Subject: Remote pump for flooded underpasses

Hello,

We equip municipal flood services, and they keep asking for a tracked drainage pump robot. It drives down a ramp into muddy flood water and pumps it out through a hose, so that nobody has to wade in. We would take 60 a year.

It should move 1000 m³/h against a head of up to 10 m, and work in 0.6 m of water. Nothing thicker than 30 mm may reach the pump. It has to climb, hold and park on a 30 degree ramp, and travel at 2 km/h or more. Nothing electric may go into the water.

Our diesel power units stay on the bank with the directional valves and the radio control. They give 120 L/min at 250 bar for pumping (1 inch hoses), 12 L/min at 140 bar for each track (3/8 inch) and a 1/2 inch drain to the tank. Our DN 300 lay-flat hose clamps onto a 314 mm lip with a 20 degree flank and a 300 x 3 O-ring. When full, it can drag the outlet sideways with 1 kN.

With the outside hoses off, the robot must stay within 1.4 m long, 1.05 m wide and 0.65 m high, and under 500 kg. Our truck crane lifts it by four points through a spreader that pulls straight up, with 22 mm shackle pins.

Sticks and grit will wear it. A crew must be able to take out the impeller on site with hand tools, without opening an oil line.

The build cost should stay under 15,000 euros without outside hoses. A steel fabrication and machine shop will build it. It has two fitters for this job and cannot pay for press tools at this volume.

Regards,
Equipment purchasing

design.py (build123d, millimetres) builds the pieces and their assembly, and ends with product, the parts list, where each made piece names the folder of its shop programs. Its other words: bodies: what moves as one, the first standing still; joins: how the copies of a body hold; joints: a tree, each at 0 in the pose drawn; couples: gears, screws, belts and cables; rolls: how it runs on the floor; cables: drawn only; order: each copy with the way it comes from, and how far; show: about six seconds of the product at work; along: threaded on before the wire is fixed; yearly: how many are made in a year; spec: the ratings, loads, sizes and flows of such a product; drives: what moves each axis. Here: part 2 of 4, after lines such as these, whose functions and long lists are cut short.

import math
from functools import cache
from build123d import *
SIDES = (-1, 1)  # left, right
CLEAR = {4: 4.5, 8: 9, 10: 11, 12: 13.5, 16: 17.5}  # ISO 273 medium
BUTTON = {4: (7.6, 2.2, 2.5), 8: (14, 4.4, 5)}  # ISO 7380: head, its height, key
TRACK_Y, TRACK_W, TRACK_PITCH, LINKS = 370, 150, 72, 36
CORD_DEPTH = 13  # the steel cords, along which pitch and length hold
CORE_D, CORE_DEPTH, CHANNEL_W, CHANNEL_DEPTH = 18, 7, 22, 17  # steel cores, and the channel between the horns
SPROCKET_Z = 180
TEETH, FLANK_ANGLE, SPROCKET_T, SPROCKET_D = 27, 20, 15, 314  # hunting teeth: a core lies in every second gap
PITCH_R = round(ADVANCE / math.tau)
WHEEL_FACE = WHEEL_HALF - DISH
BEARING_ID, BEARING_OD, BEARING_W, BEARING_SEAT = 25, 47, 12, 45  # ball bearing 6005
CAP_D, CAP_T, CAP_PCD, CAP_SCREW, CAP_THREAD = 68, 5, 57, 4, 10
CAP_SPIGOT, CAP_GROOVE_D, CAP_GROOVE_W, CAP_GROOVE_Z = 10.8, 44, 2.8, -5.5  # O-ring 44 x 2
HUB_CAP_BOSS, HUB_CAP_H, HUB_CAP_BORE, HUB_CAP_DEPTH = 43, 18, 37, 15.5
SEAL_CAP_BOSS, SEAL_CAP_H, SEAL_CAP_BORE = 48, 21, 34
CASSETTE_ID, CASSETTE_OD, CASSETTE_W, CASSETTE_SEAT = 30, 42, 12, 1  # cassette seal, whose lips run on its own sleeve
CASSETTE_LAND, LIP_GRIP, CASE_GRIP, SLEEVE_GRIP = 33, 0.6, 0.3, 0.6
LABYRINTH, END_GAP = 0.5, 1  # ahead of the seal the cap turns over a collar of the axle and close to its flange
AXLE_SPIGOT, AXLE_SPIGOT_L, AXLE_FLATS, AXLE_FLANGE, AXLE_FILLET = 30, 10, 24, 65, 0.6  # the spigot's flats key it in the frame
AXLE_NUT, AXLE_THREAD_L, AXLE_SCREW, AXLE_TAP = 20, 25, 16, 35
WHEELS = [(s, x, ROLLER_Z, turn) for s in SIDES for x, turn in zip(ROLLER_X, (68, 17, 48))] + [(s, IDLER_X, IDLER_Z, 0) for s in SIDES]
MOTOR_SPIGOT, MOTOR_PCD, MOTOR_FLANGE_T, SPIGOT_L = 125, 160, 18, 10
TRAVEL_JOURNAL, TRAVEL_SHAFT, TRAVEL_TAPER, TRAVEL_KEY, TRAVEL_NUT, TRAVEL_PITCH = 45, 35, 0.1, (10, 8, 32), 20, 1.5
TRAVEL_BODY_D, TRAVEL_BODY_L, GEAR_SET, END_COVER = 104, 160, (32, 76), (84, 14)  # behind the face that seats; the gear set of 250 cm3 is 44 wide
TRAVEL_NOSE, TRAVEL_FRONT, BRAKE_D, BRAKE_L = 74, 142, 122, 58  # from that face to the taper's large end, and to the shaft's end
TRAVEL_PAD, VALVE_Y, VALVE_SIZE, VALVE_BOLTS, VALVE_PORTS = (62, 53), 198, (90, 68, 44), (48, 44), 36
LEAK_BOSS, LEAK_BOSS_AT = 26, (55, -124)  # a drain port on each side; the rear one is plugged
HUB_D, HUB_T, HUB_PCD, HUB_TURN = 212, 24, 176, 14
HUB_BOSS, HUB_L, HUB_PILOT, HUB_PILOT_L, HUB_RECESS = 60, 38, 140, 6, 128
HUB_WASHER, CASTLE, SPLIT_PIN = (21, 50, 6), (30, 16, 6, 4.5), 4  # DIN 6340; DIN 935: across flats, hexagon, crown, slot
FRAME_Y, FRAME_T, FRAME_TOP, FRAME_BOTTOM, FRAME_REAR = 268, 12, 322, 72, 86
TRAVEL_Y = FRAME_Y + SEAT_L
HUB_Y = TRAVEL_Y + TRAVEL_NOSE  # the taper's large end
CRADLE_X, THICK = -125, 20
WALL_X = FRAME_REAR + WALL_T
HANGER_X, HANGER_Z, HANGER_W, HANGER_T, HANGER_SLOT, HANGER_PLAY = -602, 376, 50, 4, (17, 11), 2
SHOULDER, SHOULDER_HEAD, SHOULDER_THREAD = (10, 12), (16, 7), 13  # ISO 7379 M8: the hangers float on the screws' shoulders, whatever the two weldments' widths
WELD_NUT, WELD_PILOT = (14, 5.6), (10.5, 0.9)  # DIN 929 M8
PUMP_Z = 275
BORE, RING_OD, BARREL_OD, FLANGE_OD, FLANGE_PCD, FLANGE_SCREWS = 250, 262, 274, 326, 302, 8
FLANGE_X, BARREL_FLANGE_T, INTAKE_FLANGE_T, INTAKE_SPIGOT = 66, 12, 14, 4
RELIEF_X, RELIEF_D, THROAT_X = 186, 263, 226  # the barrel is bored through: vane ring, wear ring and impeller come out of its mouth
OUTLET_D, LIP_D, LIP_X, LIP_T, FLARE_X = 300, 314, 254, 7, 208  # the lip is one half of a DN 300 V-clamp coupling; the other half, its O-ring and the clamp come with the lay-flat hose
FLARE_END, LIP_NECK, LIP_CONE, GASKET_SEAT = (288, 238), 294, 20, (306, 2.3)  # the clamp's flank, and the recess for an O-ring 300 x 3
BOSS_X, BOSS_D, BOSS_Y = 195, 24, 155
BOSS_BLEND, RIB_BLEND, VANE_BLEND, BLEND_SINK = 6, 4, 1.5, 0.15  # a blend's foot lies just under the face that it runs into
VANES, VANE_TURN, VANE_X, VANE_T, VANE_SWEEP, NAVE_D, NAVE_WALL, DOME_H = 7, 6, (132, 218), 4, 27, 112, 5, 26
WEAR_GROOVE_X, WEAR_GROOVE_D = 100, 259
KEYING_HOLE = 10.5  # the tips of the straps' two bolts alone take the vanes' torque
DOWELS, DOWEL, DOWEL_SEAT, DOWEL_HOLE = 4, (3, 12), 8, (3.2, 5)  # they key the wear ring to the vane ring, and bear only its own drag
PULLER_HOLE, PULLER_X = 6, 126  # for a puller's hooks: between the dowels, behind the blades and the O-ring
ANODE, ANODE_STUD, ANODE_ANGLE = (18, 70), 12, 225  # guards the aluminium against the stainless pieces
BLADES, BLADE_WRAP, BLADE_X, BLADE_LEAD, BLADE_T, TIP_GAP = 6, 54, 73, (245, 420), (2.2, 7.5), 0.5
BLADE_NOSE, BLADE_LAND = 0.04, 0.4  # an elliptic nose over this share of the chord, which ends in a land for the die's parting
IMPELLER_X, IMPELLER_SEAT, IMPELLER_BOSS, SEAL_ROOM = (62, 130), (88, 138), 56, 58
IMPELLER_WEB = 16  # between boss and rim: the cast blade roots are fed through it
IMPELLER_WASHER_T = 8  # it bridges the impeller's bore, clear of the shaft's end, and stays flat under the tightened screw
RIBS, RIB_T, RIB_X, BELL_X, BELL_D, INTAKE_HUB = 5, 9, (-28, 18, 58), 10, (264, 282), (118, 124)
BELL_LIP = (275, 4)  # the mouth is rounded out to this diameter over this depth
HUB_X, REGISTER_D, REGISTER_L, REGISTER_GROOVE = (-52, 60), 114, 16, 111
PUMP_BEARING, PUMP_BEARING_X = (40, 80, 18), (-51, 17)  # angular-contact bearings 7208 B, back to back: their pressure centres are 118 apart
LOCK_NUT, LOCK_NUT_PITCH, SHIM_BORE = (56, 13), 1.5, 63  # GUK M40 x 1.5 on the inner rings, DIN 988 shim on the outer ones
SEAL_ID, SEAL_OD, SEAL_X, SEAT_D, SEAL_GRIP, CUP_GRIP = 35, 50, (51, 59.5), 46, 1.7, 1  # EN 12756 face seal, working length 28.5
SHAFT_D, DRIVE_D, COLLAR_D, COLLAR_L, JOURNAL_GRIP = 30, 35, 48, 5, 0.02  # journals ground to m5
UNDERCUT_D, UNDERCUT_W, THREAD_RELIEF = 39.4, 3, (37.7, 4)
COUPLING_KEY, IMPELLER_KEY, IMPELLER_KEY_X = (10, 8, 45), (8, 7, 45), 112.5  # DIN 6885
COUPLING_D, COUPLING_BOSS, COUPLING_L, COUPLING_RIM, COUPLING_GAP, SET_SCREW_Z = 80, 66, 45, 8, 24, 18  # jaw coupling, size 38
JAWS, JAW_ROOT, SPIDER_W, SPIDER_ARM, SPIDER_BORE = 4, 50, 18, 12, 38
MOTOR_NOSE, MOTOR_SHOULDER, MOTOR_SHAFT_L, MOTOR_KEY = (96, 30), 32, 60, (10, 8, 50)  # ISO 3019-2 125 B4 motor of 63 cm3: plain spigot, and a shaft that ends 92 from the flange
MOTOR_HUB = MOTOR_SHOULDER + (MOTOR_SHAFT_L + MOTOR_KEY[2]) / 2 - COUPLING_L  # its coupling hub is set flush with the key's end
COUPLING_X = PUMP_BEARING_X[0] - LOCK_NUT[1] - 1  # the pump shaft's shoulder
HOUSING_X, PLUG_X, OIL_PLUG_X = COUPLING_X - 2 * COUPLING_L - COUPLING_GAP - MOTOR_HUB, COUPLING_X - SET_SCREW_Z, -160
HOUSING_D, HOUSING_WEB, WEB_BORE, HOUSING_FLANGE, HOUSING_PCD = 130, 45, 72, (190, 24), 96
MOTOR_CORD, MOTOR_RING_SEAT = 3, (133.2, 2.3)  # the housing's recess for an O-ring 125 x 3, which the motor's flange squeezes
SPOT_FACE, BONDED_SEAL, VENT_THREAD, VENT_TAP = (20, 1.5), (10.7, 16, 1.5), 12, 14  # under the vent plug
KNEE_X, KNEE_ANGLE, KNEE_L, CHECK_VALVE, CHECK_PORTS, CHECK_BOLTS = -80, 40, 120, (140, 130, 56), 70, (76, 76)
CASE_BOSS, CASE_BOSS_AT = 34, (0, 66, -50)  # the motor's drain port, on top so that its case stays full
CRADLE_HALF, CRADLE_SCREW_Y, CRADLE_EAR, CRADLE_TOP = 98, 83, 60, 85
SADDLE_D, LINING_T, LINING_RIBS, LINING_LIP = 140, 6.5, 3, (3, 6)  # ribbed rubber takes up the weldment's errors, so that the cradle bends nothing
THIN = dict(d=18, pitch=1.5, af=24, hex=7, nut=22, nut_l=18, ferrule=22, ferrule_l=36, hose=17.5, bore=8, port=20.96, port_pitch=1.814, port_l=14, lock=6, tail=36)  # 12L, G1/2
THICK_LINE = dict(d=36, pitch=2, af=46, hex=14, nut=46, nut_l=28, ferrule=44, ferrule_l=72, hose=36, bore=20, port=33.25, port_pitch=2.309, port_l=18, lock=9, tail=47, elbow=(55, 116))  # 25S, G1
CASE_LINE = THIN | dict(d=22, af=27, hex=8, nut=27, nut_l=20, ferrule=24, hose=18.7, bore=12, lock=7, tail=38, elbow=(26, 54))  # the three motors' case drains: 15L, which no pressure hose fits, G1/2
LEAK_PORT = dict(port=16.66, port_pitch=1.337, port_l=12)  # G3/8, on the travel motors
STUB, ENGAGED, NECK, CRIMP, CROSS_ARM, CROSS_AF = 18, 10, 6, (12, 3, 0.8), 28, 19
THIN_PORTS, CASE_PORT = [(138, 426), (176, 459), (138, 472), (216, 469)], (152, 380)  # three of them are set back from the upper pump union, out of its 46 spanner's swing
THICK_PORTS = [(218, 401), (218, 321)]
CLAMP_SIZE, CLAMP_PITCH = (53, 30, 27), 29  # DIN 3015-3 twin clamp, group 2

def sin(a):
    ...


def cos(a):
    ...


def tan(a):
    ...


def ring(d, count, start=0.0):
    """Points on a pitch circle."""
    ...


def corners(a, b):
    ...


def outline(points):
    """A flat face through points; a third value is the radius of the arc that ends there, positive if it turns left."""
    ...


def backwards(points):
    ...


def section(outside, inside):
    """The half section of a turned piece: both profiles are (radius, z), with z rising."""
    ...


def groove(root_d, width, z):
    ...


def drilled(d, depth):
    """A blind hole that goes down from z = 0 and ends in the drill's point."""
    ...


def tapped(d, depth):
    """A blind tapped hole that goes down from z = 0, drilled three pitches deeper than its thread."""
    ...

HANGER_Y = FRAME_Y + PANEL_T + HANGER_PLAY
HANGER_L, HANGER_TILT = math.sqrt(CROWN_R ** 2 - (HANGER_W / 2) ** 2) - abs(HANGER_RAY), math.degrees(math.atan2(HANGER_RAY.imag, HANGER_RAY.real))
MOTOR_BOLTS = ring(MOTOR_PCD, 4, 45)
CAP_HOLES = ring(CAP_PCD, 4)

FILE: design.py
AXLE_SHOULDER = TRACK_Y - BEARING_SEAT - BEARING_W - FRAME_Y
AXLE_SEAT_END = TRACK_Y + BEARING_SEAT + BEARING_W - FRAME_Y
AXLE_END = AXLE_SEAT_END + AXLE_THREAD_L
AXLE_RELIEF = (16.2, 5, AXLE_SEAT_END + 1.5)
AXLE_FLANGE_L, AXLE_COLLAR = [TRACK_Y - WHEEL_FACE - z - END_GAP - FRAME_Y for z in (SEAL_CAP_H, CASSETTE_SEAT + CASSETTE_W)]
AXLE_SEAT_R, AXLE_COLLAR_R = BEARING_ID / 2 - 0.005, CASSETTE_OD / 2 - LABYRINTH
AXLE_PROFILE = [(AXLE_SPIGOT / 2 - 1, -AXLE_SPIGOT_L), (AXLE_SPIGOT / 2, 1 - AXLE_SPIGOT_L), (AXLE_SPIGOT / 2, 0), (AXLE_FLANGE / 2 - 0.5, 0), (AXLE_FLANGE / 2, 0.5),
                (AXLE_FLANGE / 2, AXLE_FLANGE_L - 1), (AXLE_FLANGE / 2 - 1, AXLE_FLANGE_L), (AXLE_COLLAR_R, AXLE_FLANGE_L), (AXLE_COLLAR_R, AXLE_COLLAR - 0.5), (AXLE_COLLAR_R - 0.5, AXLE_COLLAR),
                (CASSETTE_ID / 2, AXLE_COLLAR), (CASSETTE_ID / 2, AXLE_SHOULDER - 2), (CASSETTE_ID / 2 - 0.7, AXLE_SHOULDER),
                (AXLE_SEAT_R + AXLE_FILLET, AXLE_SHOULDER), (AXLE_SEAT_R, AXLE_SHOULDER + AXLE_FILLET, -AXLE_FILLET), (AXLE_SEAT_R, AXLE_SEAT_END - 2), (BEARING_ID / 2 - 0.6, AXLE_SEAT_END - 1),
                (AXLE_NUT / 2, AXLE_SEAT_END - 1), (AXLE_NUT / 2, AXLE_END - 2), (AXLE_NUT / 2 - 2, AXLE_END)]


def make_axle():
    with BuildPart() as axle:
        revolve(section(AXLE_PROFILE, [(0, -AXLE_SPIGOT_L), (0, AXLE_END)]), Axis.Z)
        revolve(groove(*AXLE_RELIEF), Axis.Z, mode=Mode.SUBTRACT)
        with Locations(Pos(0, 0, -AXLE_SPIGOT_L) * Rot(180, 0, 0)):
            add(tapped(AXLE_SCREW, AXLE_TAP), mode=Mode.SUBTRACT)
        with Locations(*[(0, s * (AXLE_FLATS / 2 + 5), -AXLE_SPIGOT_L) for s in SIDES]):
            Box(AXLE_SPIGOT, 10, 2 * AXLE_SPIGOT_L, mode=Mode.SUBTRACT)
    return axle.part


def bush(outer, inner, z0, z1, edge=0.5):
    """The two profiles of a plain bush with broken edges."""
    return [[(r - s * edge, z0), (r, z0 + edge), (r, z1 - edge), (r - s * edge, z1)] for r, s in ((outer / 2, 1), (inner / 2, -1))]


SLEEVE = bush(31, BEARING_ID + 0.3, -BEARING_SEAT, BEARING_SEAT)


def make_bearing_sleeve():
    with BuildPart() as sleeve:
        revolve(section(*SLEEVE), Axis.Z)
    return sleeve.part


def cap_outside(boss, height):
    spigot = BEARING_OD / 2 - 0.05
    return [(spigot - 0.8, -CAP_SPIGOT), (spigot, 0.8 - CAP_SPIGOT), (spigot, 0), (CAP_D / 2 - 0.5, 0), (CAP_D / 2, 0.5), (CAP_D / 2, CAP_T - 1), (CAP_D / 2 - 1, CAP_T),
            (boss / 2, CAP_T), (boss / 2, height - 2), (boss / 2 - 2, height, 2)]


HUB_CAP = cap_outside(HUB_CAP_BOSS, HUB_CAP_H), [(HUB_CAP_BORE / 2 + 0.5, -CAP_SPIGOT), (HUB_CAP_BORE / 2, 0.5 - CAP_SPIGOT), (HUB_CAP_BORE / 2, HUB_CAP_DEPTH), (0, HUB_CAP_DEPTH), (0, HUB_CAP_H)]
SEAL_CAP = cap_outside(SEAL_CAP_BOSS, SEAL_CAP_H), [(SEAL_CAP_BORE / 2, -CAP_SPIGOT), (SEAL_CAP_BORE / 2, CASSETTE_SEAT), (CASSETTE_OD / 2, CASSETTE_SEAT), (CASSETTE_OD / 2, SEAL_CAP_H - 1),
                                                    (CASSETTE_OD / 2 + 0.4, SEAL_CAP_H)]


def wheel_cap(profiles):
    with BuildPart() as cap:
        revolve(section(*profiles), Axis.Z)
        revolve(groove(CAP_GROOVE_D, CAP_GROOVE_W, CAP_GROOVE_Z), Axis.Z, mode=Mode.SUBTRACT)
        with Locations(*CAP_HOLES):
            Hole(CLEAR[CAP_SCREW] / 2)
    return cap.part


def make_hub_cap():
    return wheel_cap(HUB_CAP)


def make_seal_cap():
    return wheel_cap(SEAL_CAP)


HUB_BOLTS = ring(HUB_PCD, 6, HUB_TURN)


def make_sprocket():
    seat = CORE_D / 2 + 0.5
    with BuildPart() as sprocket:
        with BuildSketch():
            Circle(SPROCKET_D / 2)
            with PolarLocations(PITCH_R - CORD_DEPTH + CORE_DEPTH + 0.5, TEETH):
                x, y = -seat * sin(FLANK_ANGLE), seat * cos(FLANK_ANGLE)
                out, wide = x + CORE_D * cos(FLANK_ANGLE), y + CORE_D * sin(FLANK_ANGLE)
                add(outline([(x, y), (x, -y, seat), (out, -wide), (out, wide)]), mode=Mode.SUBTRACT)
            fillet(vertices().filter_by(lambda v: math.hypot(v.X, v.Y) > SPROCKET_D / 2 - 0.01), 4)
            Circle(HUB_PILOT / 2 + 0.15, mode=Mode.SUBTRACT)
            with Locations(*HUB_BOLTS):
                Circle(CLEAR[10] / 2, mode=Mode.SUBTRACT)
        extrude(amount=SPROCKET_T / 2, both=True)
    return sprocket.part


HUB_SEAT = TRACK_Y + SPROCKET_T / 2 - HUB_Y
HUB_FACE, HUB_BACK = HUB_SEAT + HUB_T, HUB_SEAT - HUB_PILOT_L  # the flange and its pilot reach back over the motor's nose
HUB_PROFILE = [(HUB_PILOT / 2 - 1, HUB_BACK), (HUB_PILOT / 2, HUB_BACK + 1), (HUB_PILOT / 2, HUB_SEAT), (HUB_D / 2 - 1, HUB_SEAT), (HUB_D / 2, HUB_SEAT + 1), (HUB_D / 2, HUB_FACE - 2), (HUB_D / 2 - 2, HUB_FACE),
               (HUB_BOSS / 2 + 3, HUB_FACE), (HUB_BOSS / 2, HUB_FACE + 3, -3), (HUB_BOSS / 2, HUB_L - 1), (HUB_BOSS / 2 - 1, HUB_L)]
TAPER = [((TRAVEL_SHAFT - TRAVEL_TAPER * z) / 2, z) for z in (1, HUB_L - 2, HUB_L - 0.5)]  # the nut's 60 kN on it carry 700 N m by friction; the key is a reserve
HUB_BORE = [(HUB_RECESS / 2, HUB_BACK), (HUB_RECESS / 2 - 8, 0), (TAPER[0][0] + 1, 0), TAPER[0], TAPER[2], (TAPER[2][0] + 0.5, HUB_L)]
TAPER_MEAN = TRAVEL_SHAFT - TRAVEL_TAPER * HUB_L / 2
KEY_DEPTH = 3.3  # DIN 6885 in the hub


def keyway(d, key, z0, z1):
    return Solid.make_box(d / 2 + KEY_DEPTH, key[0], z1 - z0, Plane((0, -key[0] / 2, z0)))


def make_sprocket_hub():
    with BuildPart() as hub:
        revolve(section(HUB_PROFILE, HUB_BORE), Axis.Z)
        add(keyway(TAPER_MEAN, TRAVEL_KEY, 0, HUB_L), mode=Mode.SUBTRACT)
        with Locations(*HUB_BOLTS):
            Hole(CLEAR[10] / 2)
    return hub.part


# ---------------------------------------------------------------- pump

FLANGE_HOLES = ring(FLANGE_PCD, FLANGE_SCREWS, 22.5)
HOUSING_HOLES = ring(HOUSING_PCD, 6)
LIP_ROOT = LIP_X - LIP_T - (LIP_D - LIP_NECK) / 2 * tan(LIP_CONE)
BARREL_OUTSIDE = [(FLANGE_OD / 2 - 1, FLANGE_X), (FLANGE_OD / 2, FLANGE_X + 1), (FLANGE_OD / 2, FLANGE_X + BARREL_FLANGE_T), (BARREL_OD / 2 + 3, FLANGE_X + BARREL_FLANGE_T),
                  (BARREL_OD / 2 + 1, FLANGE_X + BARREL_FLANGE_T + 2, -2), (BARREL_OD / 2 + 1, WALL_X - 3), (BARREL_OD / 2, WALL_X), (BARREL_OD / 2, FLARE_X), (FLARE_END[0] / 2, FLARE_END[1], -68),
                  (LIP_NECK / 2, LIP_ROOT), (LIP_D / 2, LIP_X - LIP_T), (LIP_D / 2, LIP_X - 1.5), (LIP_D / 2 - 1.5, LIP_X, 1.5)]
BARREL_INSIDE = [(RING_OD / 2 + 0.8, FLANGE_X), (RING_OD / 2, FLANGE_X + 2), (RING_OD / 2, RELIEF_X), (RELIEF_D / 2, RELIEF_X + 2), (RELIEF_D / 2, THROAT_X),
                 (OUTLET_D / 2, LIP_X - GASKET_SEAT[1], -40), (GASKET_SEAT[0] / 2, LIP_X - GASKET_SEAT[1]), (GASKET_SEAT[0] / 2, LIP_X)]
DOWEL_PLACES = [Pos(*p, VANE_X[0]) for p in ring((BORE + RING_OD) / 2, DOWELS, 90)]


def strap_boss():
    """Hangs down from its face at z = 0 to the barrel's wall."""
    r, foot = BOSS_D / 2, math.sqrt((BARREL_OD / 2) ** 2 - (BOSS_D / 2 + BOSS_BLEND) ** 2) - BOSS_Y - BLEND_SINK
    return Solid.revolve(section([(r + BOSS_BLEND, foot), (r, foot + BOSS_BLEND, -BOSS_BLEND), (r, 0)], [(0, foot), (0, 0)]), 360, Axis.Z)


def make_barrel():
    with BuildPart() as barrel:
        revolve(section(BARREL_OUTSIDE, BARREL_INSIDE), Axis.Z)
        for s in SIDES:
            with Locations(Pos(s * BOSS_Y, 0, BOSS_X) * Rot(0, s * 90, 0)):
                add(strap_boss())
                Hole(10 / 2, BOSS_Y - BORE / 2)
        with Locations((0, 0, FLANGE_X)), Locations(*FLANGE_HOLES):
            Hole(8 / 2, BARREL_FLANGE_T + 1)
    return barrel.part


VANE_R = ((VANE_X[1] - VANE_X[0] - 4) ** 2 + VANE_SWEEP ** 2) / VANE_SWEEP / 2
DOME_R = ((NAVE_D / 2 - 5) ** 2 + (DOME_H - 1.5) ** 2) / (DOME_H - 1.5) / 2
RING_SLIDE = RING_OD - 0.1
NAVE_OUTSIDE = [(NAVE_D / 2, VANE_X[0]), (NAVE_D / 2, VANE_X[1]), (NAVE_D / 2 - 2, VANE_X[1]), (NAVE_D / 2 - 5, VANE_X[1] + 1.5, -3.75), (0, VANE_X[1] + DOME_H, DOME_R)]
NAVE_INSIDE = [(NAVE_D / 2 - NAVE_WALL, VANE_X[0]), (NAVE_D / 2 - NAVE_WALL, VANE_X[1] - 8), (0, VANE_X[1] + DOME_H / 2, 1.2 * DOME_R)]  # the dome thickens toward its riser
VANE_RIM = bush(RING_SLIDE, BORE, VANE_X[0], THROAT_X)[0], [(BORE / 2 + 0.5, VANE_X[0]), (BORE / 2, VANE_X[0] + 0.5), (BORE / 2, VANE_X[1]), (RING_SLIDE / 2 - 2, THROAT_X)]
KEYING_HOLES = [Pos(s * RING_OD / 2, 0, BOSS_X) * Rot(0, s * 90, 0) for s in SIDES]


def vane_line():
    """A guide vane's middle line (y, z): it meets the impeller's swirl at 36 degrees and turns it along the axis."""
    return [(-VANE_SWEEP, VANE_X[0] + 2), (0, VANE_X[1] - 2, VANE_R)]


def spoke(z, y, half, hub, rim, blend):
    """The section of a vane or rib that lies along x, y off the axis, and is blended into hub and rim."""
    on = lambda r, y, off=0.0: (math.sqrt(r ** 2 - y ** 2) + off, y)
    hub, rim = hub - BLEND_SINK, rim + BLEND_SINK
    sides = [[on(hub, y + s * (half + blend), -2), on(hub, y + s * (half + blend)), (*on(hub, y + s * half, blend), s * 1.2 * blend),
              on(rim, y + s * half, -blend), (*on(rim, y + s * (half + blend)), s * 1.2 * blend), on(rim, y + s * (half + blend), 2)] for s in SIDES]
    return (Pos(0, 0, z) * outline(sides[0] + backwards(sides[1]))).outer_wire()


def guide_vane():
    middle = outline(vane_line()).edges().filter_by(GeomType.CIRCLE)[0]
    points = sorted((middle @ (k / 4) for k in range(5)), key=lambda p: p.Y)
    return Solid.make_loft([spoke(p.Y, p.X, VANE_T / 2, NAVE_D / 2, BORE / 2, VANE_BLEND) for p in points])


def make_vane_ring():
    vane = guide_vane()
    with BuildPart() as stator:
        revolve(section(NAVE_OUTSIDE, NAVE_INSIDE), Axis.Z)
        revolve(section(*VANE_RIM), Axis.Z)
        with PolarLocations(0, VANES, VANE_TURN):
            add(vane)
        with Locations(*KEYING_HOLES):  # the tips of the straps' bolts hold it
            Hole(KEYING_HOLE / 2, (RING_OD - BORE) / 2 + 1)
        with Locations(*DOWEL_PLACES), Locations(Rot(180, 0, 0)):
            add(drilled(*DOWEL_HOLE), mode=Mode.SUBTRACT)
    return stator.part


WEAR_RING = bush(RING_SLIDE, BORE, FLANGE_X + INTAKE_SPIGOT, VANE_X[0])
PULLER_PLACES = [Rot(0, 0, 360 * (k + 0.5) / DOWELS) * Pos(RING_OD / 2, 0, PULLER_X) * Rot(0, 90, 0) for k in range(DOWELS)]


def make_wear_ring():
    with BuildPart() as wear:
        revolve(section(*WEAR_RING), Axis.Z)
        revolve(groove(WEAR_GROOVE_D, CAP_GROOVE_W, WEAR_GROOVE_X), Axis.Z, mode=Mode.SUBTRACT)
        with Locations(*DOWEL_PLACES):
            add(drilled(DOWEL[0], DOWEL_SEAT + 1), mode=Mode.SUBTRACT)
        with Locations(*PULLER_PLACES):
            Hole(PULLER_HOLE / 2, (RING_OD - BORE) / 2 + 1)
    return wear.part


def blade_sections(count=17):
    """(angle, z of the middle, thickness) from the leading edge on: a left-handed helix whose lead grows. The sections lie closest at the two edges, which are rounded."""
    steps = [(1 - cos(180 * k / (count - 1))) / 2 for k in range(count)]
    nose = lambda f: math.sqrt(1 - (1 - min(f, 1 - f, BLADE_NOSE) / BLADE_NOSE) ** 2)
    return [(-BLADE_WRAP * f, BLADE_X + BLADE_WRAP / 360 * f * (BLADE_LEAD[0] + (BLADE_LEAD[1] - BLADE_LEAD[0]) * f / 2),
             max(nose(f) * (BLADE_T[0] + (BLADE_T[1] - BLADE_T[0]) * 4 * f * (1 - f)), BLADE_LAND)) for f in steps]


def radial(angle, points):
    return (Rot(0, 0, angle) * (Plane.XZ * outline(points))).outer_wire()


def blade(tip):
    root, end = NAVE_D / 2 - BLEND_SINK, BORE / 2 + 4
    side = lambda z, t: [(root - 3, z + 1.2 * t), (root, z + 1.2 * t), (root + abs(t) / 2, z + 0.7 * t, t / 2), (end, z + 0.4 * t)]  # the root's blend is half the thickness
    rough = Solid.make_loft([radial(a, side(z, -t) + backwards(side(z, t))) for a, z, t in blade_sections()])
    return rough & Solid.make_cylinder(tip / 2, VANE_X[1])


IMPELLER_FLOOR = IMPELLER_SEAT[0] - 1 + IMPELLER_WEB  # of the pocket round the boss
IMPELLER_OUTSIDE = [(NAVE_D / 2, IMPELLER_X[0]), (NAVE_D / 2, IMPELLER_X[1]), (NAVE_D / 2 - 9, IMPELLER_X[1]), (NAVE_D / 2 - 10, IMPELLER_FLOOR + 5), (NAVE_D / 2 - 15, IMPELLER_FLOOR, -5),
                    (IMPELLER_BOSS / 2 + 5, IMPELLER_FLOOR), (IMPELLER_BOSS / 2, IMPELLER_FLOOR + 5, -5), (IMPELLER_BOSS / 2 - 1, IMPELLER_SEAT[1])]

IMPELLER_INSIDE = [(NAVE_D / 2 - 9, IMPELLER_X[0]), (NAVE_D / 2 - 10, IMPELLER_SEAT[0] - 6), (NAVE_D / 2 - 15, IMPELLER_SEAT[0] - 1, 5), (SEAL_ROOM / 2, IMPELLER_SEAT[0] - 1), (SEAL_ROOM / 2 - 1, IMPELLER_SEAT[0]),
                   *bush(IMPELLER_BOSS, SHAFT_D, *IMPELLER_SEAT)[1]]


def make_impeller():
    with BuildPart() as impeller:
        revolve(section(IMPELLER_OUTSIDE, IMPELLER_INSIDE), Axis.Z)
        with PolarLocations(0, BLADES):
            add(blade(BORE - 2 * TIP_GAP))
        add(keyway(SHAFT_D, IMPELLER_KEY, IMPELLER_SEAT[0] - 1, IMPELLER_SEAT[1]), mode=Mode.SUBTRACT)
    return impeller.part


def make_impeller_washer():
    with BuildPart() as washer:
        with BuildSketch():
            Circle(IMPELLER_BOSS / 2 - 4)
            Circle(CLEAR[12] / 2, mode=Mode.SUBTRACT)
        extrude(amount=IMPELLER_WASHER_T)
    return washer.part


PARTING_X = FLANGE_X - INTAKE_FLANGE_T
REGISTER_X = HUB_X[0] + REGISTER_L
REGISTER_GROOVE_X = HUB_X[0] + REGISTER_L / 2
BELL_OUTSIDE = [(BELL_LIP[0] / 2, BELL_X), (BELL_LIP[0] / 2 + 2, BELL_X + 2, 2), (BELL_D[1] / 2, PARTING_X), (FLANGE_OD / 2, PARTING_X), (FLANGE_OD / 2, FLANGE_X - 1), (FLANGE_OD / 2 - 1, FLANGE_X), (RING_SLIDE / 2, FLANGE_X),
                (RING_SLIDE / 2, FLANGE_X + INTAKE_SPIGOT - 1), (RING_SLIDE / 2 - 1, FLANGE_X + INTAKE_SPIGOT)]
BELL_INSIDE = [BELL_OUTSIDE[0], (BELL_D[0] / 2, BELL_X + BELL_LIP[1], -6.5), (BORE / 2, PARTING_X, -140), (BORE / 2 + 0.4, FLANGE_X + INTAKE_SPIGOT)]
INTAKE_HUB_OUTSIDE = [(REGISTER_D / 2 - 0.85, HUB_X[0]), (REGISTER_D / 2 - 0.05, HUB_X[0] + 2), (REGISTER_D / 2 - 0.05, REGISTER_X + 1), (INTAKE_HUB[0] / 2, REGISTER_X + 1), (INTAKE_HUB[1] / 2, PARTING_X), (NAVE_D / 2, HUB_X[1])]
BEARING_STOP = PUMP_BEARING_X[1] + PUMP_BEARING[2]
INTAKE_HUB_INSIDE = [(PUMP_BEARING[1] / 2 + 0.5, HUB_X[0]), (PUMP_BEARING[1] / 2, HUB_X[0] + 1), (PUMP_BEARING[1] / 2, BEARING_STOP), (34, BEARING_STOP), (34, BEARING_STOP + 6), (SEAL_ID / 2 + 3, BEARING_STOP + 6),
                     (SEAL_ID / 2 + 3, SEAL_X[0]), (SEAL_OD / 2, SEAL_X[0]), (SEAL_OD / 2, HUB_X[1] - 1.5), (SEAL_OD / 2 + 0.6, HUB_X[1])]
HOUSING_TAP = 20
ANODE_AT = Pos(*ring(FLANGE_PCD + 2, 1, ANODE_ANGLE)[0], PARTING_X) * Rot(180, 0, 0)


def intake_rib():
    """A strut from the hub to the bell, thickest at the parting."""
    (front_r, front_z), (widest, _), (rear_r, rear_z) = INTAKE_HUB_OUTSIDE[3:]
    mouth = outline([BELL_INSIDE[1][:2], BELL_INSIDE[2]]).edges().filter_by(GeomType.CIRCLE)[0]
    stations = [(BELL_D[0] / 2, RIB_X[0])] + sorted(((p.X, p.Y) for p in (mouth @ (k / 3) for k in range(4))), key=lambda p: p[1])
    sections = [spoke(z, 0, RIB_T / 2 - 2 * (PARTING_X - z) / (PARTING_X - RIB_X[0]), widest - (widest - front_r) * (PARTING_X - z) / (PARTING_X - front_z), r, RIB_BLEND) for r, z in stations]
    sections.append(spoke(RIB_X[2], 0, RIB_T / 2 - 1.5, widest - (widest - rear_r) * (RIB_X[2] - PARTING_X) / (rear_z - PARTING_X), BORE / 2 + 0.2, RIB_BLEND))
    hub, bell = INTAKE_HUB[0] / 2 - 6, BELL_D[0] / 2
    with BuildPart() as rib:
        add(Solid.make_loft(sections, ruled=True))
        extrude(Plane.XZ * outline([(hub, RIB_X[0]), (bell - 6, RIB_X[1]), (bell, RIB_X[1]), (bell, RIB_X[2] + 1), (hub, RIB_X[2] + 1)]), 2 * RIB_T, both=True, mode=Mode.INTERSECT)
    return rib.part


def make_intake_body():
    rib = intake_rib()
    with BuildPart() as intake:
        revolve(section(BELL_OUTSIDE, BELL_INSIDE), Axis.Z)
        revolve(section(INTAKE_HUB_OUTSIDE, INTAKE_HUB_INSIDE), Axis.Z)
        revolve(groove(REGISTER_GROOVE, CAP_GROOVE_W, REGISTER_GROOVE_X), Axis.Z, mode=Mode.SUBTRACT)
        with PolarLocations(0, RIBS, 90):
            add(rib)
        with Locations(*FLANGE_HOLES):
            Hole(CLEAR[8] / 2)
        with Locations(*[Pos(*p, HUB_X[0]) * Rot(180, 0, 0) for p in HOUSING_HOLES]):
            add(tapped(8, HOUSING_TAP), mode=Mode.SUBTRACT)
        with Locations(ANODE_AT):
            Hole(8 / 2, INTAKE_FLANGE_T + 1)
    return intake.part


HOUSING_NECK = HOUSING_X + HOUSING_FLANGE[1]
WEB_X = HUB_X[0] - HOUSING_WEB
HOUSING_OUTSIDE = [(HOUSING_FLANGE[0] / 2 - 1, HOUSING_X), (HOUSING_FLANGE[0] / 2, HOUSING_X + 1), (HOUSING_FLANGE[0] / 2, HOUSING_NECK - 1), (HOUSING_FLANGE[0] / 2 - 1, HOUSING_NECK),
                   (HOUSING_D / 2 + 6, HOUSING_NECK), (HOUSING_D / 2, HOUSING_NECK + 12), (HOUSING_D / 2, REGISTER_X - 10), (INTAKE_HUB[0] / 2 + 2, REGISTER_X)]
MOTOR_RING_X = HOUSING_X + MOTOR_RING_SEAT[1]
HOUSING_INSIDE = [(MOTOR_RING_SEAT[0] / 2, HOUSING_X), (MOTOR_RING_SEAT[0] / 2, MOTOR_RING_X), (MOTOR_SPIGOT / 2 + 0.5, MOTOR_RING_X), (MOTOR_SPIGOT / 2, MOTOR_RING_X + 1),
                  (MOTOR_SPIGOT / 2, HOUSING_X + SPIGOT_L + 1), (REGISTER_D / 2, HOUSING_X + SPIGOT_L + 1), (REGISTER_D / 2, WEB_X),
                  (WEB_BORE / 2, WEB_X), (WEB_BORE / 2, HUB_X[0]), (REGISTER_D / 2, HUB_X[0]), (REGISTER_D / 2, REGISTER_X - 2), (REGISTER_D / 2 + 0.8, REGISTER_X)]
VENT_AT = Pos(0, HOUSING_D / 2 - SPOT_FACE[1], PLUG_X) * Rot(-90, 0, 0)  # filler, vent, and way to the coupling's set screw
OIL_PLUG_AT = Pos(0, -HOUSING_D / 2, OIL_PLUG_X) * Rot(90, 0, 0)


def make_motor_housing():  # ISO 3019-2 flange 125 B4
    with BuildPart() as housing:
        revolve(section(HOUSING_OUTSIDE, HOUSING_INSIDE), Axis.Z)
        with Locations(*MOTOR_BOLTS):
            Hole(12 / 2)
        with Locations(*HOUSING_HOLES):
            Hole(CLEAR[8] / 2)
        with Locations(VENT_AT * Pos(0, 0, SPOT_FACE[1])):
            CounterBoreHole(9 / 2, SPOT_FACE[0] / 2, SPOT_FACE[1], HOUSING_D / 2)
        with Locations(VENT_AT, OIL_PLUG_AT):
            Hole(10 / 2, VENT_TAP)
    return housing.part


def step(d, z, lead=1.0):
    return [(d / 2 - lead / 2, z), (d / 2, z + math.copysign(lead, -z))]


SHAFT_FIT, DRIVE_FIT, DRIVE_L = SHAFT_D - 0.02, DRIVE_D - 0.02, COUPLING_L + 1
JOURNAL_D = PUMP_BEARING[0] + JOURNAL_GRIP
SHAFT_END, COLLAR_X = COUPLING_X - DRIVE_L, BEARING_STOP + COLLAR_L
SPACER_X = PUMP_BEARING_X[0] + PUMP_BEARING[2], PUMP_BEARING_X[1]
SHAFT_PROFILE = [*step(DRIVE_FIT, SHAFT_END), (DRIVE_FIT / 2, COUPLING_X), *step(PUMP_BEARING[0], COUPLING_X, 1.5), (PUMP_BEARING[0] / 2, PUMP_BEARING_X[0] - 1), (JOURNAL_D / 2, PUMP_BEARING_X[0]), (JOURNAL_D / 2, BEARING_STOP),
                 (COLLAR_D / 2, BEARING_STOP), (COLLAR_D / 2, COLLAR_X - 1), (COLLAR_D / 2 - 1, COLLAR_X),
                 (SEAL_ID / 2, COLLAR_X), *step(SEAL_ID, IMPELLER_SEAT[0], 1.5)[::-1], (SHAFT_FIT / 2, IMPELLER_SEAT[0]), *step(SHAFT_FIT, IMPELLER_SEAT[1] - 1)[::-1]]
# root, width and middle of the thread's relief, of the waist between the journals, and of the grinding wheel's run-out beside the collar
SHAFT_GROOVES = [(*THREAD_RELIEF, PUMP_BEARING_X[0] - 0.5), (UNDERCUT_D, SPACER_X[1] - SPACER_X[0] - 2 * UNDERCUT_W, sum(SPACER_X) / 2), (UNDERCUT_D, UNDERCUT_W, BEARING_STOP - UNDERCUT_W / 2)]
SHAFT_TAP = 28
KEY_SINK = {8: 4, 10: 5}  # DIN 6885 in the shaft


def key_place(d, key, z):
    return Location(Plane((d / 2 - KEY_SINK[key[0]], 0, z), (0, 0, 1), (1, 0, 0)))


def make_key(key, square_end=False):
    with BuildPart() as bar:
        with BuildSketch():
            SlotOverall(key[2], key[0])
            if square_end:
                Rectangle(key[2] / 2, key[0], align=(Align.MIN, Align.CENTER))
        extrude(amount=key[1])
    return bar.part


DRIVE_ENDS = [Pos(0, 0, COUPLING_X) * Rot(180, 0, 0), Pos(0, 0, HOUSING_X + MOTOR_HUB) * Rot(0, 0, 180 / JAWS)]  # z runs from each coupling hub's back to its jaws
DRIVE_KEY = key_place(DRIVE_D, COUPLING_KEY, DRIVE_L - COUPLING_KEY[2] / 2)
MOTOR_KEY_AT = key_place(DRIVE_D, MOTOR_KEY, COUPLING_L - MOTOR_KEY[2] / 2)
KEY_TOP = DRIVE_KEY.position.X + COUPLING_KEY[1]


def make_pump_shaft():
    keys = [DRIVE_ENDS[0] * DRIVE_KEY * make_key(COUPLING_KEY, True), key_place(SHAFT_D, IMPELLER_KEY, IMPELLER_KEY_X) * make_key(IMPELLER_KEY)]
    with BuildPart() as shaft:
        revolve(section(SHAFT_PROFILE, [(0, SHAFT_END), (0, IMPELLER_SEAT[1] - 1)]), Axis.Z)
        for sizes in SHAFT_GROOVES:
            revolve(groove(*sizes), Axis.Z, mode=Mode.SUBTRACT)
        add(keys, mode=Mode.SUBTRACT)
        with Locations((0, 0, IMPELLER_SEAT[1] - 1)):
            add(tapped(12, SHAFT_TAP), mode=Mode.SUBTRACT)
    return shaft.part


# The two spacers are ground together to one length, so that the nut gives the matched bearings their set preload
SPACER = bush(PUMP_BEARING[1] - 0.2, PUMP_BEARING[1] - 10, *SPACER_X)
INNER_SPACER = bush(COLLAR_D, PUMP_BEARING[0] + 0.2, *SPACER_X)


def make_bearing_spacer():
    with BuildPart() as spacer:
        revolve(section(*SPACER), Axis.Z)
    return spacer.part


def make_shaft_spacer():
    with BuildPart() as spacer:
        revolve(section(*INNER_SPACER), Axis.Z)
    return spacer.part


# ---------------------------------------------------------------- bought units

UP, DOWN = (Align.CENTER, Align.CENTER, Align.MIN), (Align.CENTER, Align.CENTER, Align.MAX)
HEX = {8: (13, 5.3, 6.8), 10: (16, 6.4, 8.4), 12: (18, 7.5, 10.8), 20: (30, 12.5, 18)}  # across flats, head, nut
KEY_AF = {4: 3, 8: 6, 10: 8, 12: 10, 16: 14}


def hexagon(af, z0, z1):
    """A hexagon with chamfered corners."""
    r, edge = af / 2, af * 0.062
    prism = Solid.extrude(outline(ring(af / cos(30), 6)).moved(Pos(0, 0, z0)), (0, 0, z1 - z0))
    return prism & Solid.revolve(section([(r - 0.01, z0), (1.2 * r, z0 + 1.29 * edge), (1.2 * r, z1 - 1.29 * edge), (r - 0.01, z1)], [(0, z0), (0, z1)]), 360, Axis.Z)


@cache
def make_screw(head, d, length):
    with BuildPart() as screw:
        revolve(section([(d / 2 - 0.5, -length), (d / 2, 0.5 - length), (d / 2, 0)], [(0, -length), (0, 0)]), Axis.Z)
        if head == "ISO4017":
            add(hexagon(HEX[d][0], 0, HEX[d][1]))
            return screw.part
        if head == "ISO4762":
            r, h, af = {4: 7, 8: 13, 10: 16, 12: 18, 16: 24}[d] / 2, d, KEY_AF[d]
            revolve(section([(r, 0), (r, 0.9 * h), (r - 0.1 * h, h)], [(0, 0), (0, h)]), Axis.Z)
        else:
            r, h, af = BUTTON[d][0] / 2, *BUTTON[d][1:]
            revolve(section([(r, 0), (r, 0.15 * h), (0.6 * af, h, 1.1 * r)], [(0, 0), (0, h)]), Axis.Z)
        extrude(Pos(0, 0, h) * outline(ring(af / cos(30), 6)), -0.55 * h, mode=Mode.SUBTRACT)
    return screw.part


@cache
def make_nut(d, af=None, height=None, collar=0):
    af, height = af or HEX[d][0], height or HEX[d][2]
    with BuildPart() as nut:
        add(hexagon(af, 0, height))
        if collar:
            Cylinder(0.47 * af, height + collar, align=UP)
        Hole(d / 2)
    return nut.part


def make_shoulder_screw():
    """Its shoulder bears on z = 0."""
    (d, length), (head, height) = SHOULDER, SHOULDER_HEAD
    with BuildPart() as screw:
        revolve(section([(8 / 2 - 0.5, -SHOULDER_THREAD), (8 / 2, 0.5 - SHOULDER_THREAD), (8 / 2, 0), (d / 2, 0), (d / 2, length), (head / 2, length), (head / 2, length + height - 1), (head / 2 - 1, length + height)],
                        [(0, -SHOULDER_THREAD), (0, length + height)]), Axis.Z)
        extrude(Pos(0, 0, length + height) * outline(ring(5 / cos(30), 6)), -0.6 * height, mode=Mode.SUBTRACT)
    return screw.part


def make_weld_nut():
    with BuildPart() as nut:
        add(hexagon(WELD_NUT[0], 0, WELD_NUT[1]))
        Cylinder(WELD_PILOT[0] / 2 - 0.15, WELD_PILOT[1], align=DOWN)
        Hole(8 / 2)
    return nut.part


def make_castle_nut():
    af, height, crown_h, slot = CASTLE
    nut = make_nut(TRAVEL_NUT, af, height, crown_h)
    with BuildPart() as castle:
        add(nut)
        with Locations((0, 0, height)), PolarLocations(0, 3, 90):
            Box(2 * af, slot, 2 * crown_h, align=UP, mode=Mode.SUBTRACT)
    return castle.part


def make_split_pin():
    half = CASTLE[0] / 2 + 1.5
    with BuildPart() as pin:
        Cylinder(SPLIT_PIN / 2 - 0.1, 2 * half, rotation=(90, 0, 0))
        with Locations((0, half + 2, 0)):
            Torus(2.7, 1.1)
        with Locations(*[Pos(0, 0.8 - half) * Rot(0, 0, s * 80) * Rot(90, 0, 0) for s in SIDES]):  # its legs, bent apart
            Cylinder(1, 7, align=UP)
    return pin.part


@cache
def make_ring(inner, outer, width):
    """A washer, a bearing's ring or a seal, standing on z = 0."""
    with BuildPart() as part:
        revolve(section(*bush(outer, inner, 0, width, 0.4)), Axis.Z)
    return part.part


@cache
def make_o_ring(bore, cord=2):
    with BuildPart() as part:
        Torus((bore + cord) / 2, cord / 2)
    return part.part


def make_seal_case():
    """The turning half of a cassette seal; z points to the mud. One lip holds the grease in, and two that lean outward keep the water out."""
    lip, rim = (CASSETTE_LAND - LIP_GRIP) / 2, (CASSETTE_OD + CASE_GRIP) / 2
    lips = [(lip + 1.5, 0), (lip, 1), (lip + 1.5, 3), (lip + 1.5, 4), (lip, 6.5), (lip + 1.5, 6), (lip, 9), (lip + 2.6, 7.5)]
    with BuildPart() as case:
        revolve(section([(rim, 0), (rim, CASSETTE_W)], [*lips, (lip + 2.6, 1), (rim - 1.3, 1), (rim - 1.3, CASSETTE_W)]), Axis.Z)
    return case.part


def make_seal_sleeve():
    bore, land, flinger, length = (CASSETTE_ID - SLEEVE_GRIP) / 2, CASSETTE_LAND / 2, CASSETTE_OD / 2 - 1.8, CASSETTE_W + END_GAP
    with BuildPart() as sleeve:
        revolve(section([(land, 0), (land, length - 3), (flinger, length - 3), (flinger, length)], [(bore, 0), (bore, length - 1), (bore + 0.8, length)]), Axis.Z)
    return sleeve.part


def make_lock_nut():
    """Slotted round nut with a nylon ring; it bears on z = 0."""
    r, height = LOCK_NUT[0] / 2, LOCK_NUT[1]
    with BuildPart() as nut:
        revolve(section([(r - 3, 0), (r, 1.5), (r, 0.65 * height), (r - 3, 0.65 * height), (r - 3, height - 1), (r - 4, height)], [(PUMP_BEARING[0] / 2, 0), (PUMP_BEARING[0] / 2, height)]), Axis.Z)
        with PolarLocations(r, 4):
            Box(5, 6, 2 * height, mode=Mode.SUBTRACT)
    return nut.part


SET_SCREW = Pos(COUPLING_BOSS / 2, 0, SET_SCREW_Z) * Rot(0, 90, 0)  # over the key
NUB_H = (COUPLING_GAP - SPIDER_W) / 2


def spider_arms():
    with BuildSketch() as arms:
        Circle(JAW_ROOT / 2)
        with PolarLocations(0, 2 * JAWS, 90 / JAWS):
            Rectangle(COUPLING_D, SPIDER_ARM, align=(Align.MIN, Align.CENTER))
    return arms.sketch


def make_coupling_hub():
    arms, rim = spider_arms(), COUPLING_L - COUPLING_RIM
    with BuildSketch() as between:
        Circle(COUPLING_D / 2)
        add(arms, mode=Mode.SUBTRACT)
    jaw = between.faces().sort_by(Axis.X)[-1]
    with BuildPart() as hub:
        revolve(section([(COUPLING_BOSS / 2 - 1, 0), (COUPLING_BOSS / 2, 1), (COUPLING_BOSS / 2, rim), (COUPLING_D / 2, rim), (COUPLING_D / 2, COUPLING_L)], bush(COUPLING_BOSS, DRIVE_D, 0, COUPLING_L)[1]), Axis.Z)
        with BuildSketch(Plane.XY.offset(COUPLING_L)), PolarLocations(0, JAWS):
            add(jaw)
        extrude(amount=COUPLING_GAP - NUB_H)
        add(keyway(DRIVE_D, COUPLING_KEY, 0, COUPLING_L), mode=Mode.SUBTRACT)
        with Locations(SET_SCREW):
            Hole(8 / 2, COUPLING_BOSS / 2)
    return hub.part


def make_spider():
    arms = spider_arms()
    with BuildPart() as spider:
        with BuildSketch():
            add(arms)
            Circle(COUPLING_D / 2 - 0.5, mode=Mode.INTERSECT)
            Circle(SPIDER_BORE / 2, mode=Mode.SUBTRACT)
        extrude(amount=SPIDER_W / 2, both=True)
        with PolarLocations((COUPLING_D + JAW_ROOT) / 4, 2 * JAWS, 90 / JAWS):  # nubs keep it midway between the hubs
            Cylinder(SPIDER_ARM / 4, COUPLING_GAP)
    return spider.part


def make_lining():
    """A strip that is laid round the motor housing: its ribs press on that, and its two lips lie beside the cradle."""
    r, (lip_t, lip_h) = SADDLE_D / 2, LINING_LIP
    half = THICK / 2 + lip_t
    ribs = [(r - LINING_T * high, 2 * half * (k + f) / LINING_RIBS - half) for k in range(LINING_RIBS) for high, f in ((0.4, 0), (1, 0.35), (1, 0.65))] + [(r - 0.4 * LINING_T, half)]
    front, rear = [[(r, s * THICK / 2), (r + lip_h, s * THICK / 2), (r + lip_h, s * half)] for s in SIDES]
    with BuildPart() as lining:
        revolve(section(front[::-1] + rear, ribs), Axis.Z)
    return lining.part


def make_anode():
    with BuildPart() as anode:
        add(hexagon(17, 0, 6))
        with Locations((0, 0, 6)):
            Cylinder(ANODE[0] / 2, ANODE[1], align=UP)
        Cylinder(8 / 2, ANODE_STUD, align=DOWN)
    return anode.part


def make_vent_plug():
    with BuildPart() as plug:
        add(hexagon(17, 0, 6))
        Cylinder(10 / 2, VENT_THREAD, align=DOWN)
        Cylinder(6, 14, align=UP)
    return plug.part


def make_dowel():
    with BuildPart() as dowel:
        Cylinder(DOWEL[0] / 2, DOWEL[1], align=UP)
        chamfer(dowel.edges().filter_by(GeomType.CIRCLE), 0.3)
    return dowel.part


def make_seal_bellows():
    length = IMPELLER_SEAT[0] - SEAL_X[1]
    coils = [(r, 8 + 2 * k) for k, r in enumerate((22, 24.5) * 4)]
    with BuildPart() as bellows:
        revolve(section([(22, 0), (22, 3), (24.5, 3), (24.5, 7), *coils, (24.5, length)], [(SEAL_ID / 2 + 1, 0), (SEAL_ID / 2 + 1, 12), ((SEAL_ID - SEAL_GRIP) / 2, 14), ((SEAL_ID - SEAL_GRIP) / 2, length)]), Axis.Z)
    return bellows.part


def make_set_screw(d, length):
    """A set screw or a socket plug."""
    with BuildPart() as screw:
        Cylinder(d / 2, length, align=DOWN)
        extrude(outline(ring(d / 2 / cos(30), 6)), -0.4 * d, mode=Mode.SUBTRACT)
    return screw.part


TRAVEL_PAD_AT = Pos(0, TRAVEL_PAD[1], VALVE_Y - TRAVEL_Y) * Rot(-90, 0, 0)
LEAK_MOUTHS = [Pos(s * LEAK_BOSS_AT[0], 0, LEAK_BOSS_AT[1]) * Rot(0, 90 * s, 0) for s in SIDES]
PIN_Z, TRAVEL_END = HUB_L + HUB_WASHER[2] + CASTLE[1] + CASTLE[2] / 2, TRAVEL_FRONT - TRAVEL_NOSE
HUB_KEY_AT = key_place(TAPER_MEAN, TRAVEL_KEY, TAPER[1][1] / 2)


def make_travel_motor():
    """z = 0 is the flange's rear face, y is up. All that lies behind the flange passes through its seat."""
    r, spigot, bore, (cover_d, cover_l) = TRAVEL_BODY_D / 2, MOTOR_SPIGOT / 2, TRAVEL_JOURNAL / 2 + 0.05, END_COVER
    with BuildPart() as motor:
        with BuildSketch():
            RectangleRounded(140, 140, 14)
            Circle(bore, mode=Mode.SUBTRACT)
            with Locations(*MOTOR_BOLTS):
                Circle(CLEAR[12] / 2, mode=Mode.SUBTRACT)
        extrude(amount=MOTOR_FLANGE_T)
        seams = [p for z in GEAR_SET[::-1] for p in ((r, -z - 1), (r - 1, -z), (r, 1 - z))]
        back = [(cover_d / 2 - 2, -TRAVEL_BODY_L), (cover_d / 2, 2 - TRAVEL_BODY_L), (cover_d / 2, cover_l - TRAVEL_BODY_L), (r, cover_l - TRAVEL_BODY_L)]
        nose = [(spigot, MOTOR_FLANGE_T + SPIGOT_L), (BRAKE_D / 2, MOTOR_FLANGE_T + SPIGOT_L), (BRAKE_D / 2, BRAKE_L), (40, TRAVEL_NOSE - 6), (40, TRAVEL_NOSE - 3)]
        revolve(section([*back, *seams, (r, -SPIGOT_L), (spigot - 1, -SPIGOT_L), (spigot, 1 - SPIGOT_L), *nose], [(0, -TRAVEL_BODY_L), (0, 0), (bore, 0), (bore, TRAVEL_NOSE - 3)]), Axis.Z)
        with Locations(TRAVEL_PAD_AT):
            Box(TRAVEL_PAD[0], VALVE_SIZE[1], 34, align=DOWN)
            with Locations(*corners(*VALVE_BOLTS)):
                Hole(8 / 2, 15)
        with Locations(*LEAK_MOUTHS):
            Cylinder(LEAK_BOSS / 2, 20, align=DOWN)
            Hole(LEAK_PORT["port"] / 2, LEAK_PORT["port_l"] + 1)
    return motor.part


def make_travel_shaft():
    """z = 0 is the taper's large end; the hub stays clear of the collar behind it."""
    key = make_key(TRAVEL_KEY)
    with BuildPart() as shaft:
        revolve(section([(TRAVEL_JOURNAL / 2, 0.1 - TRAVEL_NOSE), (TRAVEL_JOURNAL / 2, -2), (TRAVEL_SHAFT / 2, -2), (TRAVEL_SHAFT / 2, 0), TAPER[1], (TRAVEL_NUT / 2, TAPER[1][1]), (TRAVEL_NUT / 2, TRAVEL_END - 1), (TRAVEL_NUT / 2 - 1, TRAVEL_END)],
                        [(0, 0.1 - TRAVEL_NOSE), (0, TRAVEL_END)]), Axis.Z)
        with Locations(HUB_KEY_AT):
            add(key, mode=Mode.SUBTRACT)
        with Locations(Pos(0, 0, PIN_Z) * Rot(90, 0, 0)):
            Hole(SPLIT_PIN / 2)
    return shaft.part


VALVE_MOUTHS = [Pos(-VALVE_SIZE[0] / 2, s * VALVE_PORTS / 2, VALVE_SIZE[2] / 2) * Rot(0, -90, 0) for s in SIDES]
CHECK_MOUTHS = [Pos(-CHECK_VALVE[0] / 2, s * CHECK_PORTS / 2, CHECK_VALVE[2] / 2) * Rot(0, -90, 0) for s in (1, -1)]


def valve_block(size, bolts, mouths, line):
    with BuildPart() as valve:
        Box(*size, align=UP)
        chamfer(valve.edges().filter_by(Axis.Z), 2)
        with Locations((0, 0, size[2])):  # the cartridge's head
            add(hexagon(22, -1, 6))
        with Locations(*corners(*bolts)):
            Hole(CLEAR[8] / 2)
        with Locations(*mouths):
            Hole(line["port"] / 2, line["port_l"] + 1)
    return valve.part


def make_counterbalance_valve():
    return valve_block(VALVE_SIZE, VALVE_BOLTS, VALVE_MOUTHS, THIN)


def make_check_valve():
    return valve_block(CHECK_VALVE, CHECK_BOLTS, CHECK_MOUTHS, THICK_LINE)


PORT_PLATE = Location(Plane((0, KNEE_L * sin(KNEE_ANGLE), KNEE_X - KNEE_L * cos(KNEE_ANGLE)), (1, 0, 0), (0, sin(KNEE_ANGLE), -cos(KNEE_ANGLE))))
CASE_MOUTH = Pos(*CASE_BOSS_AT) * Rot(-90, 0, 0)


def make_pump_motor():
    """Bent-axis piston motor; z = 0 is the flange's face, y is up."""
    with BuildPart() as motor:
        with BuildSketch():
            RectangleRounded(148, 148, 18)
            with Locations(*MOTOR_BOLTS):
                Circle(CLEAR[12] / 2, mode=Mode.SUBTRACT)
        extrude(amount=-MOTOR_FLANGE_T)
        spigot = MOTOR_SPIGOT / 2 - 0.02
        revolve(section([(0, KNEE_X - 58), (58, KNEE_X, 58), (60, -MOTOR_FLANGE_T), (60, 0), (spigot, 0), (spigot, SPIGOT_L - 1), (spigot - 1, SPIGOT_L),
                         (MOTOR_NOSE[0] / 2, SPIGOT_L), (MOTOR_NOSE[0] / 2, MOTOR_NOSE[1])], [(0, MOTOR_NOSE[1])]), Axis.Z)
        revolve(section([(0, -40.1), (30.1, -40.1), (30.1, 0.1), (21.1, 0.1), (21.1, MOTOR_NOSE[1])], [(0, MOTOR_NOSE[1])]), Axis.Z, mode=Mode.SUBTRACT)
        with Locations(CASE_MOUTH):
            Cylinder(CASE_BOSS / 2, 20, align=DOWN)
            Hole(THIN["port"] / 2, THIN["port_l"] + 1)
        with Locations(PORT_PLATE):
            Cylinder(48, KNEE_L, align=DOWN)
            Box(98, 98, 28, align=DOWN)
            with Locations(*corners(*CHECK_BOLTS)):
                Hole(8 / 2, 18)
    return motor.part


def make_pump_motor_shaft():
    """z = 0 is the face of the motor's flange."""
    key, end = make_key(MOTOR_KEY), MOTOR_SHOULDER + MOTOR_SHAFT_L
    with BuildPart() as shaft:
        revolve(section([(30, -40), (30, 0), (21, 0), (21, MOTOR_SHOULDER), (DRIVE_FIT / 2, MOTOR_SHOULDER), *step(DRIVE_FIT, end)[::-1]], [(0, -40), (0, end)]), Axis.Z)
        with Locations(Pos(0, 0, MOTOR_HUB) * MOTOR_KEY_AT):
            add(key, mode=Mode.SUBTRACT)
    return shaft.part


def make_union(line, tail_d, tail_l):
    """A bulkhead union or port adapter: the hexagon stands on z = 0, the hose's stub is above it."""
    with BuildPart() as union:
        add(hexagon(CASE_LINE["af"] if tail_d == THIN["port"] else line["af"], 0, line["hex"]))
        Cylinder(tail_d / 2, tail_l, align=DOWN)
        Cylinder(line["d"] / 2, line["hex"] + STUB, align=UP)
        Hole(line["bore"] / 2)
    return union.part


SWIVEL_H = CASE_LINE["hex"] + NECK + CASE_LINE["nut_l"]
CROSS_ARMS = [Rot(0, 90 * k, 0) * Pos(0, 0, CROSS_ARM) for k in range(4)]  # up, right, down, left


def make_swivel_adapter():
    """A port adapter with a swivel nut in place of the stub."""
    line = CASE_LINE
    with BuildPart() as adapter:
        add([hexagon(line["af"], 0, line["hex"]), hexagon(line["nut"], SWIVEL_H - line["nut_l"], SWIVEL_H)])
        Cylinder(line["port"] / 2, line["port_l"], align=DOWN)
        Cylinder(line["d"] / 2 - 2, SWIVEL_H, align=UP)
        Hole(line["bore"] / 2)
        with Locations((0, 0, SWIVEL_H)):
            Hole(line["d"] / 2, ENGAGED)
    return adapter.part


def make_cross():
    with BuildPart() as cross:
        Box(CROSS_AF + 6, CROSS_AF, CROSS_AF + 6)
        with Locations(*CROSS_ARMS):
            Cylinder(CASE_LINE["d"] / 2, ENGAGED + 2, align=DOWN)
            Cylinder(CROSS_AF / 2 - 0.5, CROSS_ARM - CROSS_AF / 2, align=DOWN)
        with Locations(*CROSS_ARMS[:2]):
            Hole(CASE_LINE["bore"] / 2)
    return cross.part


def hose_tip(line, elbow=False):
    """Where the hose leaves its end fitting, whose nut begins at z = 0."""
    return Pos(line["elbow"][0] + NECK + line["ferrule_l"], 0, line["elbow"][1]) * Rot(0, 90, 0) if elbow else Pos(0, 0, line["nut_l"] + NECK + line["ferrule_l"])


def make_hose_end(line, elbow=False):
    r, back, (crimp_z, crimp_w, crimp_depth) = line["ferrule"] / 2, -line["ferrule_l"], CRIMP
    bead = [(r, back + crimp_z), (r - crimp_depth, back + crimp_z + crimp_w / 2), (r, back + crimp_z + crimp_w)] * (line is THICK_LINE)  # where the ferrule is locked onto the stem
    ferrule = Solid.revolve(section([(0.65 * r, back - NECK), (0.65 * r, back), (r - 1.5, back), (r, back + 1.5), *bead, (r, 0)],
                                    [(line["bore"] / 2, back - NECK), (line["bore"] / 2, -8), (line["hose"] / 2, -8), (line["hose"] / 2, 0)]), 360, Axis.Z)
    with BuildPart() as end:
        add(hexagon(line["nut"], 0, line["nut_l"]))
        if elbow:
            bend, drop = line["elbow"]
            Cylinder(0.65 * r, drop - bend, align=UP)
        elif line is not THICK_LINE:  # the stem's own hexagon, for a second spanner
            add(hexagon(line["ferrule"], line["nut_l"] + 1, line["nut_l"] + NECK))
        Hole(line["bore"] / 2)
        Cylinder(line["d"] / 2, ENGAGED, align=UP, mode=Mode.SUBTRACT)
        if elbow:
            with BuildSketch(Plane.XY.offset(drop - bend)):
                Circle(0.65 * r)
                Circle(line["bore"] / 2, mode=Mode.SUBTRACT)
            revolve(axis=Axis((bend, 0, drop - bend), (0, 1, 0)), revolution_arc=90)
        add(hose_tip(line, elbow) * ferrule)
    return end.part


def make_hose_clamp():
    with BuildPart() as clamp:
        Box(*CLAMP_SIZE, align=UP)
        Hole(CLEAR[8] / 2)
        with Locations(*[Pos(s * CLAMP_PITCH / 2, 0, CLAMP_SIZE[2] / 2) * Rot(90, 0, 0) for s in SIDES]):
            Hole(THIN["hose"] / 2 + 0.25)
    return clamp.part


# ---------------------------------------------------------------- places

def flat(s, y, t):
    """For a plate drawn in (x, z) and t thick, whose inner face is y from the middle."""
    return Pos(0, s * y + t * (s > 0), 0) * Rot(90, 0, 0)


def outward(s, x, y, z, turn=0.0):
    """z points away from the middle, x to the rear; turn is as seen from the left."""
    return Pos(x, s * y, z) * Rot(0, -turn, 0) * Rot(-90 * s, 0, 0)


def rearward(x, y=0.0, z=0.0):
    """z points to the rear, x to the right, y up."""
    return Location(Plane((x, y, z), (0, 1, 0), (1, 0, 0)))


FLIP = Rot(180, 0, 0)
PUMP = rearward(0, 0, PUMP_Z)
ROTOR, MOTOR = PUMP * Rot(0, 0, 90), PUMP * Pos(0, 0, HOUSING_X)  # the rotor stands with its keys up
HUBS = [outward(s, x, TRACK_Y, z, turn) for s, x, z, turn in WHEELS]
AXLES = [outward(s, x, FRAME_Y, z) for s, x, z, _ in WHEELS]
FACES = [hub * end * Pos(0, 0, WHEEL_FACE) for hub in HUBS for end in (Pos(), FLIP)]  # outer, inner
SEATS = [hub * end * Pos(0, 0, BEARING_SEAT) for hub in HUBS for end in (Pos(), FLIP)]
TRAVEL = [Pos(0, s * TRAVEL_Y, SPROCKET_Z) * Rot(0, 0, 90 + 90 * s) * Rot(90, 0, 0) for s in SIDES]
SHOULDERS = [outward(s, 0, HUB_Y, SPROCKET_Z) for s in SIDES]
VALVES = [Pos(0, s * VALVE_Y, SPROCKET_Z + TRAVEL_PAD[1]) for s in SIDES]
CHECK = MOTOR * PORT_PLATE

CLAMP = Pos(CRADLE_X, 0, PUMP_Z + CRADLE_TOP)


def nut_on(line):
    return Pos(0, 0, line["hex"] + STUB - ENGAGED)


def bulkhead_ends(line, ports):
    """The hose ends on the outside of each union, then those on the inside."""
    places = [rearward(WALL_X, *p) for p in ports]
    return [p * nut_on(line) for p in places] + [p * FLIP * Pos(0, 0, line["tail"] - ENGAGED) for p in places]


THIN_MOUTHS = [valve * mouth for valve in VALVES for mouth in VALVE_MOUTHS]
THIN_ENDS = bulkhead_ends(THIN, THIN_PORTS) + [m * nut_on(THIN) for m in THIN_MOUTHS]
THICK_MOUTHS = sorted((CHECK * mouth for mouth in CHECK_MOUTHS), key=lambda m: -m.position.Z)
THICK_ENDS = bulkhead_ends(THICK_LINE, THICK_PORTS)
ELBOWS = [Location(Plane((m * nut_on(THICK_LINE)).position, (-1, 0, 0), (0, -1, 0))) for m in THICK_MOUTHS]
LEAK_PORTS = [sorted((place * mouth for mouth in LEAK_MOUTHS), key=lambda m: m.position.X) for place in TRAVEL]  # front, rear
CROSS = MOTOR * CASE_MOUTH * Pos(0, 0, SWIVEL_H - ENGAGED + CROSS_ARM)  # on the pump motor, it gathers the three drains
CROSS_NUTS = [CROSS * arm * Pos(0, 0, -ENGAGED) for arm in CROSS_ARMS]
CASE_ENDS = [*bulkhead_ends(CASE_LINE, [CASE_PORT]), CROSS_NUTS[3], CROSS_NUTS[1], *[front * nut_on(CASE_LINE) for front, _ in LEAK_PORTS]]
CASE_ELBOW = CROSS_NUTS[0] * Rot(0, 0, -45)
HANGERS = [outward(s, HANGER_X, HANGER_Y, HANGER_Z, HANGER_TILT) * Rot(0, 0, 90 + 90 * s) for s in SIDES]
